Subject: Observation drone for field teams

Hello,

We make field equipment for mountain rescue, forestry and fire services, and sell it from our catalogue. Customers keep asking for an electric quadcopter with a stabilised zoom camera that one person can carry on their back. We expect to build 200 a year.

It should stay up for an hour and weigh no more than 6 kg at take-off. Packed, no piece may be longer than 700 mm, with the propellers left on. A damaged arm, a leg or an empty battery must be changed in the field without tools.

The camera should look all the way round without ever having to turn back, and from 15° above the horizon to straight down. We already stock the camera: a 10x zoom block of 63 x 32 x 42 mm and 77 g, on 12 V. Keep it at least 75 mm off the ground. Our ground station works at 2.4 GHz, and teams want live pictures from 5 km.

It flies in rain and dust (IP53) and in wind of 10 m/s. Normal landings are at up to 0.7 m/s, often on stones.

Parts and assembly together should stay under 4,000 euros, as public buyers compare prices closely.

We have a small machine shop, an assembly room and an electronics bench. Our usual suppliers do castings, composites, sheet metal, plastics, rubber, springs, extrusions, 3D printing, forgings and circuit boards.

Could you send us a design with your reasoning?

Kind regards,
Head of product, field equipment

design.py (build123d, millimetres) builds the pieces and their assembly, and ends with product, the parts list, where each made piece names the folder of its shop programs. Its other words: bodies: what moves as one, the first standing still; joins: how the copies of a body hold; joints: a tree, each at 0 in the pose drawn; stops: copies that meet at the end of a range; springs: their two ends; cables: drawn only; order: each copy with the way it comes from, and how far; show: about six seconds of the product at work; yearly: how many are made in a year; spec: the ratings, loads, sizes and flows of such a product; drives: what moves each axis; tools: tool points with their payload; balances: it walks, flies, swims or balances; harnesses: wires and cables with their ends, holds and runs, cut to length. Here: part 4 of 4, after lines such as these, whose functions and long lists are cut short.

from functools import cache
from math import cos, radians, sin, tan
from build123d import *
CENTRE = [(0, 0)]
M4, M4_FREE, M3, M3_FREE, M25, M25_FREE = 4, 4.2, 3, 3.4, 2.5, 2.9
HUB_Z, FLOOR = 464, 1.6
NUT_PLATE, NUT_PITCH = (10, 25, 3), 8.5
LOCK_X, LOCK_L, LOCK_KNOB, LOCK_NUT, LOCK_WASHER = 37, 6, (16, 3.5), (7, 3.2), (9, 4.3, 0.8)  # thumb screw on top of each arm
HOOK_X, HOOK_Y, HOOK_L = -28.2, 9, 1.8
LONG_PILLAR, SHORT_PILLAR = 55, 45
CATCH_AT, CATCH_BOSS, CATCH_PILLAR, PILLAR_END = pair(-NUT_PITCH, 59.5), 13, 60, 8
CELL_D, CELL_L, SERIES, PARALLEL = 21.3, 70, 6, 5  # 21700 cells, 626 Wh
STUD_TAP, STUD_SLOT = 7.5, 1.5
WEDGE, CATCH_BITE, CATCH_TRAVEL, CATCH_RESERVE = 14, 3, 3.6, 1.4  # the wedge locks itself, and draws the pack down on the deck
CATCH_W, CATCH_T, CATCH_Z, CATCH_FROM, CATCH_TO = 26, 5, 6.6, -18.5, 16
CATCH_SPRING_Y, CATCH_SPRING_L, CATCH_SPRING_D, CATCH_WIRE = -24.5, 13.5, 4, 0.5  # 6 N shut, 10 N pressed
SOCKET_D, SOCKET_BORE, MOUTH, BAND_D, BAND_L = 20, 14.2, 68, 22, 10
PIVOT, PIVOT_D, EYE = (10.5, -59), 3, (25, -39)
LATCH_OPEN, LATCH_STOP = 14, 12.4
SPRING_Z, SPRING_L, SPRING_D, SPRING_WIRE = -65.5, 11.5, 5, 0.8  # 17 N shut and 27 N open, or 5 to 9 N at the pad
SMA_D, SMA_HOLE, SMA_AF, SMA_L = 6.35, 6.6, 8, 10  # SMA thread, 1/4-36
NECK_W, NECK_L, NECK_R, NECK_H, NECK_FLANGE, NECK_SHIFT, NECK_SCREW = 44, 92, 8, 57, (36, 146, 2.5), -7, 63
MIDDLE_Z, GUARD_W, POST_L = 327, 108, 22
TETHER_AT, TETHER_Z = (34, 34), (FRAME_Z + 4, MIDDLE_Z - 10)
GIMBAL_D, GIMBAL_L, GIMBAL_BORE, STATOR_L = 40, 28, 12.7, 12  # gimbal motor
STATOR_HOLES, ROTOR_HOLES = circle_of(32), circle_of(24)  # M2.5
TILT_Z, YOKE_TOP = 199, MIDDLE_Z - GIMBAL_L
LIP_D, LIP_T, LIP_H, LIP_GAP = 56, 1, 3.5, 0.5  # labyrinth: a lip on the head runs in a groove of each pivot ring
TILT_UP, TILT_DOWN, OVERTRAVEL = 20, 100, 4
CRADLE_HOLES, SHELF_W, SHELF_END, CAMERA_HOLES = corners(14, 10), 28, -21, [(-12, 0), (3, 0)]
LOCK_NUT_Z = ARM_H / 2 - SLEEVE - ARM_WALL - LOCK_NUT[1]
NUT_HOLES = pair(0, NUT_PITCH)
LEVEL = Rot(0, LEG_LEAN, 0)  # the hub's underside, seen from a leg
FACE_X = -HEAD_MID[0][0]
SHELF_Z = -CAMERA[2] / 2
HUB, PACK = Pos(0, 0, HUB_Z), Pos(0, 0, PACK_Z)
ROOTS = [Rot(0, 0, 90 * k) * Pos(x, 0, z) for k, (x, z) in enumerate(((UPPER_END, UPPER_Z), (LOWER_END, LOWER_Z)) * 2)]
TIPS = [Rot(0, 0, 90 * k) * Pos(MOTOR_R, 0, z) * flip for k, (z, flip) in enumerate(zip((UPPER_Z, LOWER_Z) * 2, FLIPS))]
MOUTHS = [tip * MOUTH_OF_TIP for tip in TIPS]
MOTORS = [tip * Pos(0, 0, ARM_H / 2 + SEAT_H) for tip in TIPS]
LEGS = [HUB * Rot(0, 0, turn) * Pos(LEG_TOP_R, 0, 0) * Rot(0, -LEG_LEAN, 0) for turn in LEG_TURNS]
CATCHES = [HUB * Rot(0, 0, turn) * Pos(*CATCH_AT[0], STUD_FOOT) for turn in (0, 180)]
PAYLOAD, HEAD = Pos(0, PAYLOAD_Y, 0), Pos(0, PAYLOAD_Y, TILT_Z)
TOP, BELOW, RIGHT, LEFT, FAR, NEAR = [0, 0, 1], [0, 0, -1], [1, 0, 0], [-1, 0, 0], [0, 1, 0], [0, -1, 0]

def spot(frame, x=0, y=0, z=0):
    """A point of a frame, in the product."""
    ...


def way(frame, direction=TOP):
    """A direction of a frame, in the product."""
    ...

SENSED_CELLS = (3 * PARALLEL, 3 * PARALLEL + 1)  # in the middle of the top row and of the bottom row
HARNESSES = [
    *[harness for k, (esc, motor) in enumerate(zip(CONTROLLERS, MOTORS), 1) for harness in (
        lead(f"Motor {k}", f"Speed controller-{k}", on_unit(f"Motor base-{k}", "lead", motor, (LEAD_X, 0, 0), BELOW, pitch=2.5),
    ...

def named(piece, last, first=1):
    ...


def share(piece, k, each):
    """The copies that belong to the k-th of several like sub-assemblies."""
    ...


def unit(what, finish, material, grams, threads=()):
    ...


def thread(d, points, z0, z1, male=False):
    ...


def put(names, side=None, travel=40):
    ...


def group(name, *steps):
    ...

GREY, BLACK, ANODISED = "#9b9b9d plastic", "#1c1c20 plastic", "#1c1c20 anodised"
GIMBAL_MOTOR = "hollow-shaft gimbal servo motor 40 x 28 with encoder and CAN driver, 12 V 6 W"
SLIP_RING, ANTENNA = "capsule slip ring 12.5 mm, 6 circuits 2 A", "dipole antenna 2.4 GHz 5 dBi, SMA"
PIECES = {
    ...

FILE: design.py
    "Gimbal stator": unit(GIMBAL_MOTOR, ANODISED, "aluminium", 45, thread(M25, STATOR_HOLES, 0, 6)),
    "Gimbal rotor": unit(GIMBAL_MOTOR, ANODISED, "aluminium", 25, thread(M25, ROTOR_HOLES, GIMBAL_L, GIMBAL_L - 6)),
    "Slip ring": unit(SLIP_RING, BLACK, "plastic", 6),
    "Slip ring rotor": unit(SLIP_RING, BLACK, "plastic", 2),
    "Camera": unit("block camera 1280 x 720, 10x zoom, 12 V 3 W", BLACK, "aluminium", 77, thread(M25, CAMERA_HOLES, SHELF_Z, SHELF_Z + 6)),
    "Window": unit("coated glass window 52 x 1.5", "clear", "glass", 8),
    "Radio": unit("video encoder and 2.4 GHz radio module, 12 V 5 W", "aluminium", "aluminium", 40),
    "Satellite receiver": unit("GNSS receiver module with patch antenna and compass, 5 V 0.3 W", "#c9b79a plastic", "ceramic", 15),
    "Antenna": unit(ANTENNA, BLACK, "plastic", 14),
    "Antenna sleeve": unit(ANTENNA, "nickel", "brass", 7, thread(SMA_D, CENTRE, 2, SMA_L - FLOOR)),
    "SMA socket": unit("SMA bulkhead jack, 1/4-36", "brass", "brass", 3, thread(SMA_D, CENTRE, 0, SMA_L, male=True)),
    "SMA nut": unit("SMA panel nut, 1/4-36", "brass", "brass", 0.4, thread(SMA_D, CENTRE, 0, 1.6)),
    "Cell": unit("lithium-ion cell 21700, 3.6 V 5.8 Ah", "#3c78b4 plastic", "steel", 72),
    "Insulating ring": unit("self-adhesive fish-paper insulating ring 20.5 x 11", "#2f6f5f plastic", "paper", 0.1),
    "Tap fuse": unit("axial subminiature fuse 0.5 A 125 V", "green plastic", "ceramic", 0.2),
    "Thermistor": unit("10k NTC thermistor bead with leads", BLACK, "plastic", 0.1),
    "Battery socket": unit("polarised blind-mate blade connector, floating aircraft side, 2 x 60 A + 3 signal pins", BLACK, "plastic", 14),
    "Battery plug": unit("polarised blind-mate blade connector, board-mounted pack side, 2 x 60 A + 3 signal pins", BLACK, "plastic", 8),
    "Damper": unit("silicone gimbal damper 20 x 28", "black rubber", "silicone", 4),
    "Tether stop": unit("swaged stop sleeve for 1 mm wire rope", ANODISED, "aluminium", 0.1),
    "Grommet": unit("silicone damping grommet M3", "#3060c0 rubber", "silicone", 0.1),
    "Port grommet": unit("rubber cable grommet for an 18 mm hole", "black rubber", "rubber", 0.5),
    "Lead grommet": unit("rubber cable grommet, 4.8 mm bore, for a 10 mm hole", "black rubber", "rubber", 0.3),
    "Pod grommet": unit("split rubber cable grommet, two 2.3 mm bores, for a 14 mm hole", "black rubber", "rubber", 0.6),  # the slits that take the cables are left out
    "Neck grommet": unit("split rubber cable grommet, 2.7 mm bore, for a 14 mm hole", "black rubber", "rubber", 0.6),
    "Aerial grommet": unit("split rubber cable grommet, 1.4 mm bore, for a 14 mm hole", "black rubber", "rubber", 0.6),
    "Cable bush": unit("push-in nylon cable bush, 6 mm bore, for a 7 mm hole", BLACK, "nylon", 0.1),
    "Thermal pad": unit("thermal pad 30 x 14 x 1.5", "grey rubber", "silicone", 1.7),
    "Vent": unit("self-adhesive membrane vent 12 mm on a polyester carrier", "white plastic", "PET", 0.1),
    "Arm mark": unit("self-adhesive polyester dot 14 mm", "white plastic", "PET", 0.1),
    "Catch pin": unit("slotted spring pin 2 x 10 to ISO 8752", "stainless steel", "stainless steel", 0.15),
    "Catch pillar": unit("hexagon spacer M3 x 60, male at both ends", "aluminium", "aluminium", 3.7,
                         thread(M3, CENTRE, 0, -PILLAR_END, male=True) + thread(M3, CENTRE, CATCH_PILLAR, CATCH_PILLAR + PILLAR_END, male=True)),
    "Latch pin": unit("slotted spring pin 3 x 26 to ISO 8752", "stainless steel", "stainless steel", 0.9),
    "Long pillar": unit("hexagon spacer M3 x 55, tapped through", "aluminium", "aluminium", 2.4, thread(M3, CENTRE, 0, LONG_PILLAR)),
    "Short pillar": unit("hexagon spacer M3 x 45, tapped through", "aluminium", "aluminium", 2, thread(M3, CENTRE, 0, SHORT_PILLAR)),
    "Post": unit("hexagon spacer M3 x 22, tapped through", ANODISED, "aluminium", 1, thread(M3, CENTRE, 0, POST_L)),
    "Locking screw": unit("knurled thumb screw M3 x 45 with a locking patch", "blackened steel", "stainless steel", 5, thread(M3, CENTRE, -30, -NECK_W - 1, male=True)),
}
PIECES["Nut plate"]["threads"] = thread(M3, NUT_HOLES, 0, NUT_PLATE[2])
PIECES["Catch stud"]["threads"] = thread(M3, CENTRE, 0, STUD_TAP)

ARMS = range(1, 5)
ARM_TUBES = ("Pod arm-1", "Antenna arm-1", "Front arm-1", "Antenna arm-2")
PROPELLERS = ("Lower propeller-1", "Upper propeller-1", "Lower propeller-2", "Upper propeller-2")
TIP_COVERS = ("Tip cap-1", "Lamp lens-1", "Tip cap-2", "Lamp lens-2")
CELL_NAMES, RING_NAMES = named("Cell", SERIES * PARALLEL), named("Insulating ring", SERIES * PARALLEL)
BUSES = ["End plate-1", *named("Link plate", SERIES - 1), "End plate-2"]
RIVETS = {"Lower beam-1": named("Rivet nut", 6), "Pod arm-1": share("Rivet nut", 4, 2), **{f"Antenna arm-{k}": share("Rivet nut", 4 + k, 2) for k in (1, 2)}}
ON_ARM = {1: ["Arm mark-2", "Pod base-1", "Pod cover-1", "Pod grommet-1", *named("Satellite receiver", 2), *named("Pod screw", 2), *named("Pod cover screw", 2)], 3: [],
          **{2 * k: [*share("Saddle screw", k, 2), *share("Lamp screw", k, 2),
                     *[f"{piece}-{k}" for piece in ("Saddle", "SMA socket", "SMA nut", "Antenna sleeve", "Antenna", "Aerial grommet", "Lamp board")]] for k in (1, 2)}}
EACH_ARM = {"Motor screw": 4, **dict.fromkeys(("Arm plug screw", "Seat screw", "Motor bearing"), 2),
            **dict.fromkeys(("Bulkhead", "Bulkhead screw", "Arm seal", "Arm plug", "Arm tip", "Joiner", "Speed controller", "Backing plate", "Lead grommet",
                             "Motor seat", "Motor base", "Motor stator", "Tip frame", "Tip gasket", "Tip screw"), 1)}
UNSCREWED = 9 * 360

BODIES = {
    "frame": ["Hub tub-1"],  # the pan stage floats on its dampers, but counts as part of the frame
    **{f"arm {k}": [tube, TIP_COVERS[k - 1], *ON_ARM[k], *RIVETS.get(tube, []), *[name for piece, each in EACH_ARM.items() for name in share(piece, k, each)]]
       for k, tube in enumerate(ARM_TUBES, 1)},
    **{f"arm screw {k}": [f"Arm screw-{k}", f"Arm washer-{k}"] for k in ARMS},
    **{f"rotor {k}": [f"Motor bell-{k}", PROPELLERS[k - 1], f"Propeller plate-{k}", f"Propeller washer-{k}", *share("Propeller screw", k, 2)] for k in ARMS},
    "yoke": ["Yoke bridge-1", "Slip ring rotor-1", "Idler axle-1", "Idler inner ring-1", *named("Gimbal rotor", 2), *named("Pan screw", 8, 5),
             *named("Bridge screw", 4), *named("Yoke arm", 2), *named("Pivot ring", 2), *named("Pivot screw", 8), *named("Pivot cap", 2),
             *named("Pivot cap screw", 4), *named("Cable bush", 2)],
    "head": ["Cradle-1", "Camera-1", "Gimbal stator-2", "Gimbal board-1", "Bearing housing-1", "Idler outer ring-1", "Rear shell-1", "Vent-2",
             "Front shell-1", "Window seal-1", "Window-1", "Bezel-1", *named("Head gasket", 2), *named("Housing screw", 2), *named("Housing nut", 2),
             *named("Tilt screw", 4), *named("Camera screw", 2), *named("Cradle screw", 4), *named("Gimbal board screw", 2), *named("Shell screw", 4),
             *named("Bezel screw", 4)],
    **{f"latch {k}": [f"Latch-{k}"] for k in ARMS},
    **{f"leg {k}": [f"Ferrule-{k}", f"Leg-{k}", f"Foot-{k}"] for k in ARMS},
    **{f"catch {k}": [f"Catch-{k}"] for k in (1, 2)},
    "battery": ["Pack base-1", "Pack cover-1", "Pack gasket-1", "Battery board-1", "Battery plug-1", *CELL_NAMES, *BUSES, *named("Pack screw", 8),
                *named("Pack rail", 2), *named("Rail screw", 4), *named("Sealing washer", 14, 11), *named("Cell holder", 2), *named("Pack pad", 2),
                *named("Battery board screw", 4), *named("Catch pin", 2), *named("Catch spring", 2), *RING_NAMES, *named("Tap fuse", 5), *named("Thermistor", 2)],
}

JOINTS = [
    *[joint for k, root in enumerate(ROOTS, 1) for joint in (
        {"name": f"arm screw {k}", "type": "screw", "on": "frame", "moves": f"arm screw {k}", "at": spot(root, LOCK_X, 0, LOCK_NUT_Z), "axis": TOP, "pitch": 0.7,
         "range": [0, UNSCREWED], "comes_out": True},
        {"name": f"arm {k}", "type": "slide", "on": "frame", "moves": f"arm {k}", "at": spot(root), "axis": way(root, RIGHT), "range": [0, 70], "comes_out": True,
         "after": {f"arm screw {k}": UNSCREWED}, "holds_by": [f"Arm screw-{k}", ARM_TUBES[k - 1]]})],
    *[{"name": f"rotor {k}", "type": "hinge", "on": f"arm {k}", "moves": f"rotor {k}", "at": spot(motor), "axis": way(motor)} for k, motor in enumerate(MOTORS, 1)],
    {"name": "pan", "type": "hinge", "on": "frame", "moves": "yoke", "at": spot(PAYLOAD, z=YOKE_TOP), "axis": TOP},
    {"name": "tilt", "type": "hinge", "on": "yoke", "moves": "head", "at": spot(HEAD), "axis": NEAR, "range": [-TILT_UP, TILT_DOWN]},
    *[{"name": f"latch {k}", "type": "hinge", "on": "frame", "moves": f"latch {k}", "at": spot(leg, PIVOT[0], 0, PIVOT[1]), "axis": way(leg, FAR),
       "range": [0, LATCH_OPEN]} for k, leg in enumerate(LEGS, 1)],
    *[{"name": f"leg {k}", "type": "slide", "on": "frame", "moves": f"leg {k}", "at": spot(leg, z=-MOUTH), "axis": way(leg, BELOW), "range": [0, 50],
       "comes_out": True, "lifted": True, "after": {f"latch {k}": LATCH_OPEN}, "holds_by": [f"Latch-{k}", f"Ferrule-{k}"]} for k, leg in enumerate(LEGS, 1)],
    *[{"name": f"catch {k}", "type": "slide", "on": "battery", "moves": f"catch {k}", "at": spot(catch, z=CATCH_Z + CATCH_T / 2), "axis": way(catch, NEAR),
       "range": [0, CATCH_TRAVEL]} for k, catch in enumerate(CATCHES, 1)],
    {"name": "battery", "type": "slide", "on": "frame", "moves": "battery", "at": spot(PACK), "axis": TOP, "range": [0, 30], "comes_out": True,
     "after": {"catch 1": CATCH_TRAVEL, "catch 2": CATCH_TRAVEL}, "holds_by": ["Catch-1", "Catch stud-1"]},
]

# Screws in metal threads go in with medium thread locker.
JOINS = [
    *[[name, "Upper beam-1", "glue"] for name in named("Nut plate", 2)],
    *[[name, tube, "crimp"] for tube, names in RIVETS.items() for name in names],
    *[[name, "Hub tub-1", "press"] for name in named("Insert", 8)], ["Insert-9", "Isolator frame-1", "press"],  # knurled, and melted in with a hot tip
    *[[name, "Upper beam-1", "snap"] for name in named("Port grommet", 6)],
    ["Pod grommet-1", "Pod arm-1", "snap"], ["Neck grommet-1", "Lower beam-1", "snap"], *[[name, "Battery socket-1", "snap"] for name in named("Grommet", 6, 5)],
    ["Upper beam-1", "Hub tub-1", "glue"], ["Lower beam-1", "Hub tub-1", "glue"],  # sealant round the beam windows and cable ways, which carries no load
    ["Lid gasket-1", "Hub lid-1", "glue"], ["Deck seal-1", "Hub lid-1", "glue"], ["Pack gasket-1", "Pack base-1", "glue"],
    ["Heat plug-1", "Lower beam-1", "glue"], ["Thermal pad-1", "Heat plug-1", "glue"], ["Vent-1", "Hub tub-1", "glue"], ["Vent-2", "Rear shell-1", "glue"],
    ["Arm mark-1", "Hub tub-1", "glue"], ["Arm mark-2", "Pod arm-1", "glue"],
    *[join for k in ARMS for join in (
        [f"Arm spigot-{k}", "Upper beam-1" if k % 2 else "Lower beam-1", "glue"], [f"Spigot nose-{k}", f"Arm spigot-{k}", "glue"],
        [f"Bulkhead-{k}", ARM_TUBES[k - 1], "glue"], [f"Arm seal-{k}", f"Bulkhead-{k}", "glue"],
        [f"Joiner-{k}", f"Arm tip-{k}", "glue"], [f"Joiner-{k}", ARM_TUBES[k - 1], "glue"],
        [f"Tip frame-{k}", f"Arm tip-{k}", "glue"], [f"Lead grommet-{k}", f"Arm tip-{k}", "snap"], [f"Tip gasket-{k}", TIP_COVERS[k - 1], "glue"],
        [f"Latch pin-{k}", f"Leg bracket-{k}", "press"], [f"Leg-{k}", f"Ferrule-{k}", "glue"], [f"Foot-{k}", f"Leg-{k}", "glue"],
        [f"Damper-{k}", "Motor plate-1", "snap"], [f"Damper-{k}", "Isolator frame-1", "snap"], [f"Grommet-{k}", "Flight board-1", "snap"])],
    *[join for k in (1, 2) for join in (
        [f"Satellite receiver-{k}", "Pod base-1", "glue"], [f"Pack pad-{k}", "Pack cover-1", "glue"], [f"Head gasket-{k}", "Rear shell-1", "glue"],
        [f"Aerial grommet-{k}", f"Antenna arm-{k}", "snap"], [f"Catch pin-{k}", f"Pack rail-{k}", "press"], [f"Thermistor-{k}", f"Cell-{SENSED_CELLS[k - 1]}", "glue"],
        [f"Cable bush-{k}", "Idler axle-1", "press"])],  # bushes and spring pins are oversize as bought, and drawn at the size of their holes
    *[[cell, holder, "glue"] for cell in CELL_NAMES for holder in named("Cell holder", 2)],
    *[[bus, cell, "weld"] for k, cell in enumerate(CELL_NAMES) for bus in BUSES[k // PARALLEL:k // PARALLEL + 2]],  # laser spots on the poles, not seams
    *[[ring, cell, "glue"] for ring, cell in zip(RING_NAMES, CELL_NAMES)],
    *[[f"Tap fuse-{k}", f"Link plate-{k}", "solder"] for k in range(1, SERIES)],
    ["Battery plug-1", "Battery board-1", "solder"],
    ["Idler outer ring-1", "Bearing housing-1", "press"], ["Idler inner ring-1", "Idler axle-1", "press"],
]


def tip_group(k, tip):
    """The controller is plugged to the motor outside, and screwed in while both ends of the short tip are open."""
    outward, inward, motor_side = way(tip, RIGHT), way(tip, LEFT), way(tip)
    return group(f"tip {k}", put(f"Arm tip-{k}"), put(f"Backing plate-{k}", outward, 100), put(f"Lead grommet-{k}", motor_side, 10), put(f"Motor seat-{k}", motor_side),
                 put([f"Motor base-{k}", f"Motor stator-{k}", f"Motor bell-{k}", *share("Motor bearing", k, 2)], motor_side),
                 put(share("Motor screw", k, 4), way(tip, BELOW), 60), {"put": [f"Speed controller-{k}"], "path": [way(tip, (0, 0, -4)), way(tip, (110, 0, 0))]},
                 put(share("Seat screw", k, 2), motor_side), put(f"Joiner-{k}", inward), put(f"Tip frame-{k}", outward, 70))


def arm_steps(k):
    """Each arm is built and wired on the bench. Its cover is pressed on beside its place, and pushed along until the hooks are under the frame."""
    tube, mouth, n = ARM_TUBES[k - 1], MOUTHS[k - 1], k // 2
    outward, inward = way(ROOTS[k - 1], RIGHT), way(ROOTS[k - 1], LEFT)
    aside, before, after = [], [], []
    if k == 1:
        before = [put("Arm mark-2", NEAR, 10), put([*RIVETS[tube], "Pod grommet-1"], TOP, 10), put("Pod base-1", TOP), put(named("Pod screw", 2), TOP), put(named("Satellite receiver", 2), TOP)]
        after = [put("Pod cover-1", TOP), put(named("Pod cover screw", 2), TOP)]
    elif k % 2 == 0:
        aside = [group(f"saddle {n}", put(f"Saddle-{n}"), put(f"SMA socket-{n}", TOP, 60), put(f"SMA nut-{n}", BELOW))]
        before = [put([*RIVETS[tube], f"Aerial grommet-{n}"], BELOW, 10), put(f"@saddle {n}", BELOW), put(share("Saddle screw", n, 2), BELOW)]
        after = [put(f"Lamp board-{n}", way(mouth)), put(share("Lamp screw", n, 2), way(mouth))]
    return [*aside, tip_group(k, TIPS[k - 1]), group(f"tip cover {k}", put(TIP_COVERS[k - 1]), put(f"Tip gasket-{k}", way(mouth, BELOW))),
            group(f"bulkhead {k}", put(f"Bulkhead-{k}"), put(f"Arm seal-{k}", inward)),
            group(f"arm {k}", put(tube), put(f"@bulkhead {k}", inward, 80), put(f"Bulkhead screw-{k}", TOP), *before, put(f"@tip {k}", outward),
                  put(f"Arm plug-{k}", inward, 80), put(share("Arm plug screw", k, 2), inward, 80), *after,
                  {"put": [f"@tip cover {k}"], "path": [way(mouth, (HOOK_L, 0, 0)), way(mouth, (0, 0, 30))]}, put(f"Tip screw-{k}", way(mouth))),
            put(f"@arm {k}", outward, 70), put(f"Arm washer-{k}", TOP), put(f"Arm screw-{k}", TOP)]


def spigot_steps(k):
    """The socket's leads are fed into the beam ahead of the spigot, which a jig holds while it is bonded."""
    outward = way(ROOTS[k - 1], RIGHT)
    return [group(f"nose {k}", put(f"Spigot nose-{k}"), put(f"Arm nut-{k}", TOP), put(f"Arm spigot-{k}", way(ROOTS[k - 1], LEFT)),
                  put(f"Arm socket-{k}", outward), put(share("Arm socket screw", k, 2), outward)), put(f"@nose {k}", outward)]


ORDER = [
    put("Hub tub-1"), put(named("Insert", 8), TOP), put("Vent-1", TOP), put("Arm mark-1", RIGHT, 10),
    *[step for k, leg in enumerate(LEGS, 1) for step in (
        put(f"Leg bracket-{k}", BELOW), put(share("Heel screw", k, 2), BELOW), put(f"Nose nut-{k}", way(leg * LEVEL, RIGHT)), put(f"Nose screw-{k}", TOP))],
    group("upper beam", put("Upper beam-1"), *[{"put": [f"Nut plate-{k}"], "path": [[0, 0, 8], [x, 0, 0]]} for k, x in ((1, 40), (2, -40))]),
    put("@upper beam", RIGHT, 260), put(named("Beam screw", 4), BELOW), put(named("Collar", 2), TOP, 80),
    put(named("Collar screw", 4), BELOW), put(named("Long pillar", 4), TOP, 80), put(named("Port grommet", 3), FAR, 10), put(named("Port grommet", 6, 4), NEAR, 10),
    group("lower beam", put("Lower beam-1"), put(named("Rivet nut", 2), TOP, 10), put([*named("Rivet nut", 6, 3), "Neck grommet-1"], BELOW, 10)),
    put("@lower beam", BELOW, 90), put(named("Collar", 4, 3), BELOW, 80), put(named("Collar screw", 8, 5), BELOW), put(named("Short pillar", 4), TOP, 80),
    put(named("Catch pillar", 2), TOP, 80), put("Heat plug-1", TOP, 70), put("Thermal pad-1", TOP, 70), put("Neck-1", BELOW), put(named("Neck screw", 4), BELOW),
    put(["Power board-1", "Radio-1"], TOP, 70), put(named("Board screw", 6), TOP),
    group("flight board", put("Flight board-1"), put(named("Grommet", 4), TOP, 10)), put("@flight board", TOP, 70), put(named("Grommet screw", 4), TOP),
    *[step for k in ARMS for step in spigot_steps(k)],

    group("idler", put("Bearing housing-1"), put(["Idler inner ring-1", "Idler outer ring-1"], NEAR)),
    group("axle", put("Idler axle-1"), put("Cable bush-1", NEAR), put("Cable bush-2", FAR)),
    group("back", put("Rear shell-1"), put(["Vent-2", *named("Head gasket", 2)], LEFT, 60)),
    group("head", put("Cradle-1"), put(["Gimbal stator-2", "Gimbal rotor-2"], FAR), put(named("Tilt screw", 4), NEAR, 15),
          put("@idler", NEAR), put(named("Housing screw", 2), NEAR), put(named("Housing nut", 2), FAR, 15), put("@axle", NEAR),
          put("@back", RIGHT, 60), put(named("Cradle screw", 4), LEFT, 60), put("Gimbal board-1", LEFT, 60), put(named("Gimbal board screw", 2), LEFT),
          put("Camera-1", LEFT, 70), put(named("Camera screw", 2), BELOW, 15)),
    group("front", put("Front shell-1"), put("Window seal-1", LEFT), put("Window-1", LEFT), put("Bezel-1", LEFT), put(named("Bezel screw", 4), LEFT)),
    group("pan stage", put("Motor plate-1"), put(["Gimbal stator-1", "Gimbal rotor-1"], BELOW), put(["Slip ring-1", "Slip ring rotor-1"], TOP),
          put(named("Pan screw", 4), TOP), put(named("Post", 4), BELOW), put(named("Post screw", 4), TOP), put(named("Damper", 4), TOP),
          put("Guard plate-1", BELOW), put(named("Post screw", 8, 5), BELOW), put("Yoke bridge-1", BELOW), put(named("Pan screw", 8, 5), BELOW)),
    group("isolator frame", put("Isolator frame-1"), put("Insert-9", LEFT)),

    group("payload", put("@head"),
          *[step for k, side in ((1, NEAR), (2, FAR)) for step in (put(f"Pivot ring-{k}", side), put(f"Yoke arm-{k}", side))], put("@pan stage", TOP),
          {**put("@front", LEFT, 70), "aside": {f"{piece}-{k}": [0, y, 0] for piece in ("Pivot ring", "Yoke arm") for k, y in ((1, -LIP_H), (2, LIP_H))}},
          put(named("Shell screw", 4), RIGHT), put(named("Pivot screw", 4), NEAR), put(named("Pivot screw", 8, 5), FAR), put(named("Bridge screw", 4), TOP, 12),
          *[step for k, side in ((1, NEAR), (2, FAR)) for step in (put(f"Pivot cap-{k}", side), put(share("Pivot cap screw", k, 2), side))],
          put("@isolator frame", TOP), put("Tether stop-1", TOP), put("Tether stop-2", RIGHT)),  # the stops are swaged onto the threaded rope
    put("@payload", BELOW), put("Locking screw-1", RIGHT, 50),

    group("battery socket", put("Battery socket-1"), put(named("Grommet", 6, 5), TOP, 10)),
    group("lid", put("Hub lid-1"), put("@battery socket", TOP), put(named("Socket screw", 2), TOP), put("Lid gasket-1", BELOW, 70), put("Deck seal-1", TOP)),
    put("@lid", TOP, 60), put(named("Sealing washer", 10), TOP), put(named("Lid screw", 8), TOP), put(named("Catch stud", 2), TOP),
    *[step for k in ARMS for step in arm_steps(k)],

    group("cell block", put("Cell holder-1"), put(CELL_NAMES, NEAR, 80), put("Thermistor-1", NEAR), put("Thermistor-2", NEAR), put("Cell holder-2", NEAR),
          *[put(share("Insulating ring", k, PARALLEL), FAR if k % 2 else NEAR) for k in range(1, SERIES + 1)], put(BUSES[::2], NEAR), put(BUSES[1::2], FAR),
          put(named("Tap fuse", SERIES - 1), BELOW)),
    group("battery board", put("Battery board-1"), put("Battery plug-1", BELOW)),
    group("pack cover", put("Pack cover-1"), put(named("Pack pad", 2), BELOW, 130)),
    *[group(f"rail {k}", put(f"Pack rail-{k}"), put(f"Catch spring-{k}", side), put(f"Catch-{k}", side), put(f"Catch pin-{k}", TOP)) for k, side in ((1, FAR), (2, NEAR))],
    group("battery", put("Pack base-1"), put("@rail 1", BELOW), put("@rail 2", BELOW), put(named("Sealing washer", 14, 11), TOP), put(named("Rail screw", 4), TOP),
          put("@battery board", TOP), put(named("Battery board screw", 4), TOP), put("@cell block", TOP), put("Pack gasket-1", TOP, 130),
          put("@pack cover", TOP, 130), put(named("Pack screw", 8), BELOW)),

    # The latches are fitted first, and stand open while the legs go in; here they follow them, shut
    *[step for k, leg in enumerate(LEGS, 1) for step in (
        group(f"leg {k}", put(f"Leg-{k}"), put(f"Ferrule-{k}", way(leg)), put(f"Foot-{k}", way(leg, BELOW))), put(f"@leg {k}", way(leg, BELOW)),
        put(f"Latch spring-{k}", way(leg, RIGHT)), put(f"Latch-{k}", way(leg, RIGHT)), put(f"Latch pin-{k}", way(leg, FAR)))],
    *[put([f"Antenna sleeve-{k}", f"Antenna-{k}"], BELOW) for k in (1, 2)],
    *[put(names, way(motor)) for k, motor in enumerate(MOTORS, 1)
      for names in (PROPELLERS[k - 1], f"Propeller plate-{k}", f"Propeller washer-{k}", share("Propeller screw", k, 2))],
    {**put("@battery", TOP), "aside": {f"Catch-{k}": way(catch, (0, -CATCH_TRAVEL, 0)) for k, catch in enumerate(CATCHES, 1)}},  # last, as it powers the aircraft
]


def flying(turns, seconds, **camera):
    return {"move": {**{f"rotor {k}": 360 * turns for k in ARMS}, **camera}, "seconds": seconds, "steady": True}


product = {
    "name": "Observation quadcopter with gimbal camera",
    "yearly": 200,
    "pieces": PIECES,
    "bodies": BODIES,
    "joins": JOINS,
    "joints": JOINTS,
    "stops": [*[{"joint": f"latch {k}", "at": LATCH_OPEN, "between": [f"Latch-{k}", f"Leg bracket-{k}"]} for k in ARMS],
              *[{"joint": f"catch {k}", "at": CATCH_TRAVEL, "between": [f"Catch-{k}", f"Pack rail-{k}"]} for k in (1, 2)]],
    "springs": [*[{"copy": f"Latch spring-{k}", "from": ["frame", spot(leg, BAND_D / 2, 0, SPRING_Z)],
                   "to": [f"latch {k}", spot(leg, BAND_D / 2 + SPRING_L, 0, SPRING_Z)]} for k, leg in enumerate(LEGS, 1)],
                *[{"copy": f"Catch spring-{k}", "from": ["battery", spot(catch, 0, CATCH_SPRING_Y, CATCH_Z + CATCH_T / 2)],
                   "to": [f"catch {k}", spot(catch, 0, CATCH_SPRING_Y + CATCH_SPRING_L, CATCH_Z + CATCH_T / 2)]} for k, catch in enumerate(CATCHES, 1)]],
    "drives": [*[{"joint": f"rotor {k}", "by": [f"Motor stator-{k}", f"Motor bell-{k}"], "rated": 0.4, "peak": 0.8, "speed": 21300} for k in ARMS],
               *[{"joint": joint, "by": [f"Gimbal stator-{k}", f"Gimbal rotor-{k}"], "rated": 0.1, "peak": 0.2, "speed": 120} for k, joint in ((1, "pan"), (2, "tilt"))]],
    "tools": [{"on": "Camera-1", "at": spot(HEAD, FACE_X), "payload_kg": 0}],  # the camera is itself the payload
    "balances": True,
    # Rails. VBAT: the 6S5P pack, 21.6 V, 22 to 26 A in hover and 70 A for seconds, through 60 A of fuses, two switches in the plus and the blade connector.
    #   The power board's converters make +12V for the payload (1.3 A, on a 2 A time-lag fuse), +12VR for the radio (fused at 1 A), and +5VA and +5VB (2 A each).
    #   They start 0.3 s after VBAT, and reach the flight board over "Link"; it makes +3V3 from either 5 V rail.
    # Rotor motors 1 to 4: a 40 A speed controller each, over "Motor". It is fed through a 20 A fuse, "Arm supply", the arm's connector and "Controller supply",
    #   and commanded by the flight board over "Throttle" and "Controller signal".
    # Pan and tilt motors with their encoders: own drivers on +12V and CAN; "Payload feed" and "Pan stage", then slip ring, "Yoke", gimbal board and "Tilt motor".
    # Camera: gimbal board, over "Camera". Satellite receivers: a serial port and a compass bus each, over "Satellite" and "Pod".
    # Lamps: the flight board's low-side switch, over "Lamp" and "Arm lamp". Inertial sensors and barometer: on the boards.
    # Radio: +12VR, serial and video over "Radio", antennas over "Aerial" and "Arm aerial".
    # Cell monitor: "Cell taps", fused at the cells, and "Cell sensors". The pack's processor senses the aircraft over "Battery data",
    #   charges its capacitors through 11 ohms in about 0.1 s, and closes the switches once their voltage has risen.
    # There are no brakes, fans or stop button: the pack's discharge switch cuts all drives.
    "cables": [{"d": 1, "finish": "stainless steel", "through": [["frame", spot(PAYLOAD, *TETHER_AT, z), BELOW] for z in TETHER_Z]}],  # safety tether
    "harnesses": HARNESSES,
    "order": ORDER,
    "show": [flying(4, 1.5, pan=50, tilt=30), flying(9, 1.5, pan=120, tilt=90), flying(14, 1.5, pan=240, tilt=-15), flying(18, 1.5, pan=360, tilt=0)],
    "spec": {"grams": 6000, "size": [None, None, 696], "volts": 21.6, "watts": 530, "ip": 53, "run_hours": 1,
             "loads": [{"on": "Motor base-2", "newtons": 30, "way": TOP},  # a rotor's peak thrust
                       {"on": "Foot-1", "newtons": 68, "way": TOP}, {"on": "Pack base-1", "newtons": 120, "way": BELOW}]},  # a landing at 0.7 m/s
}
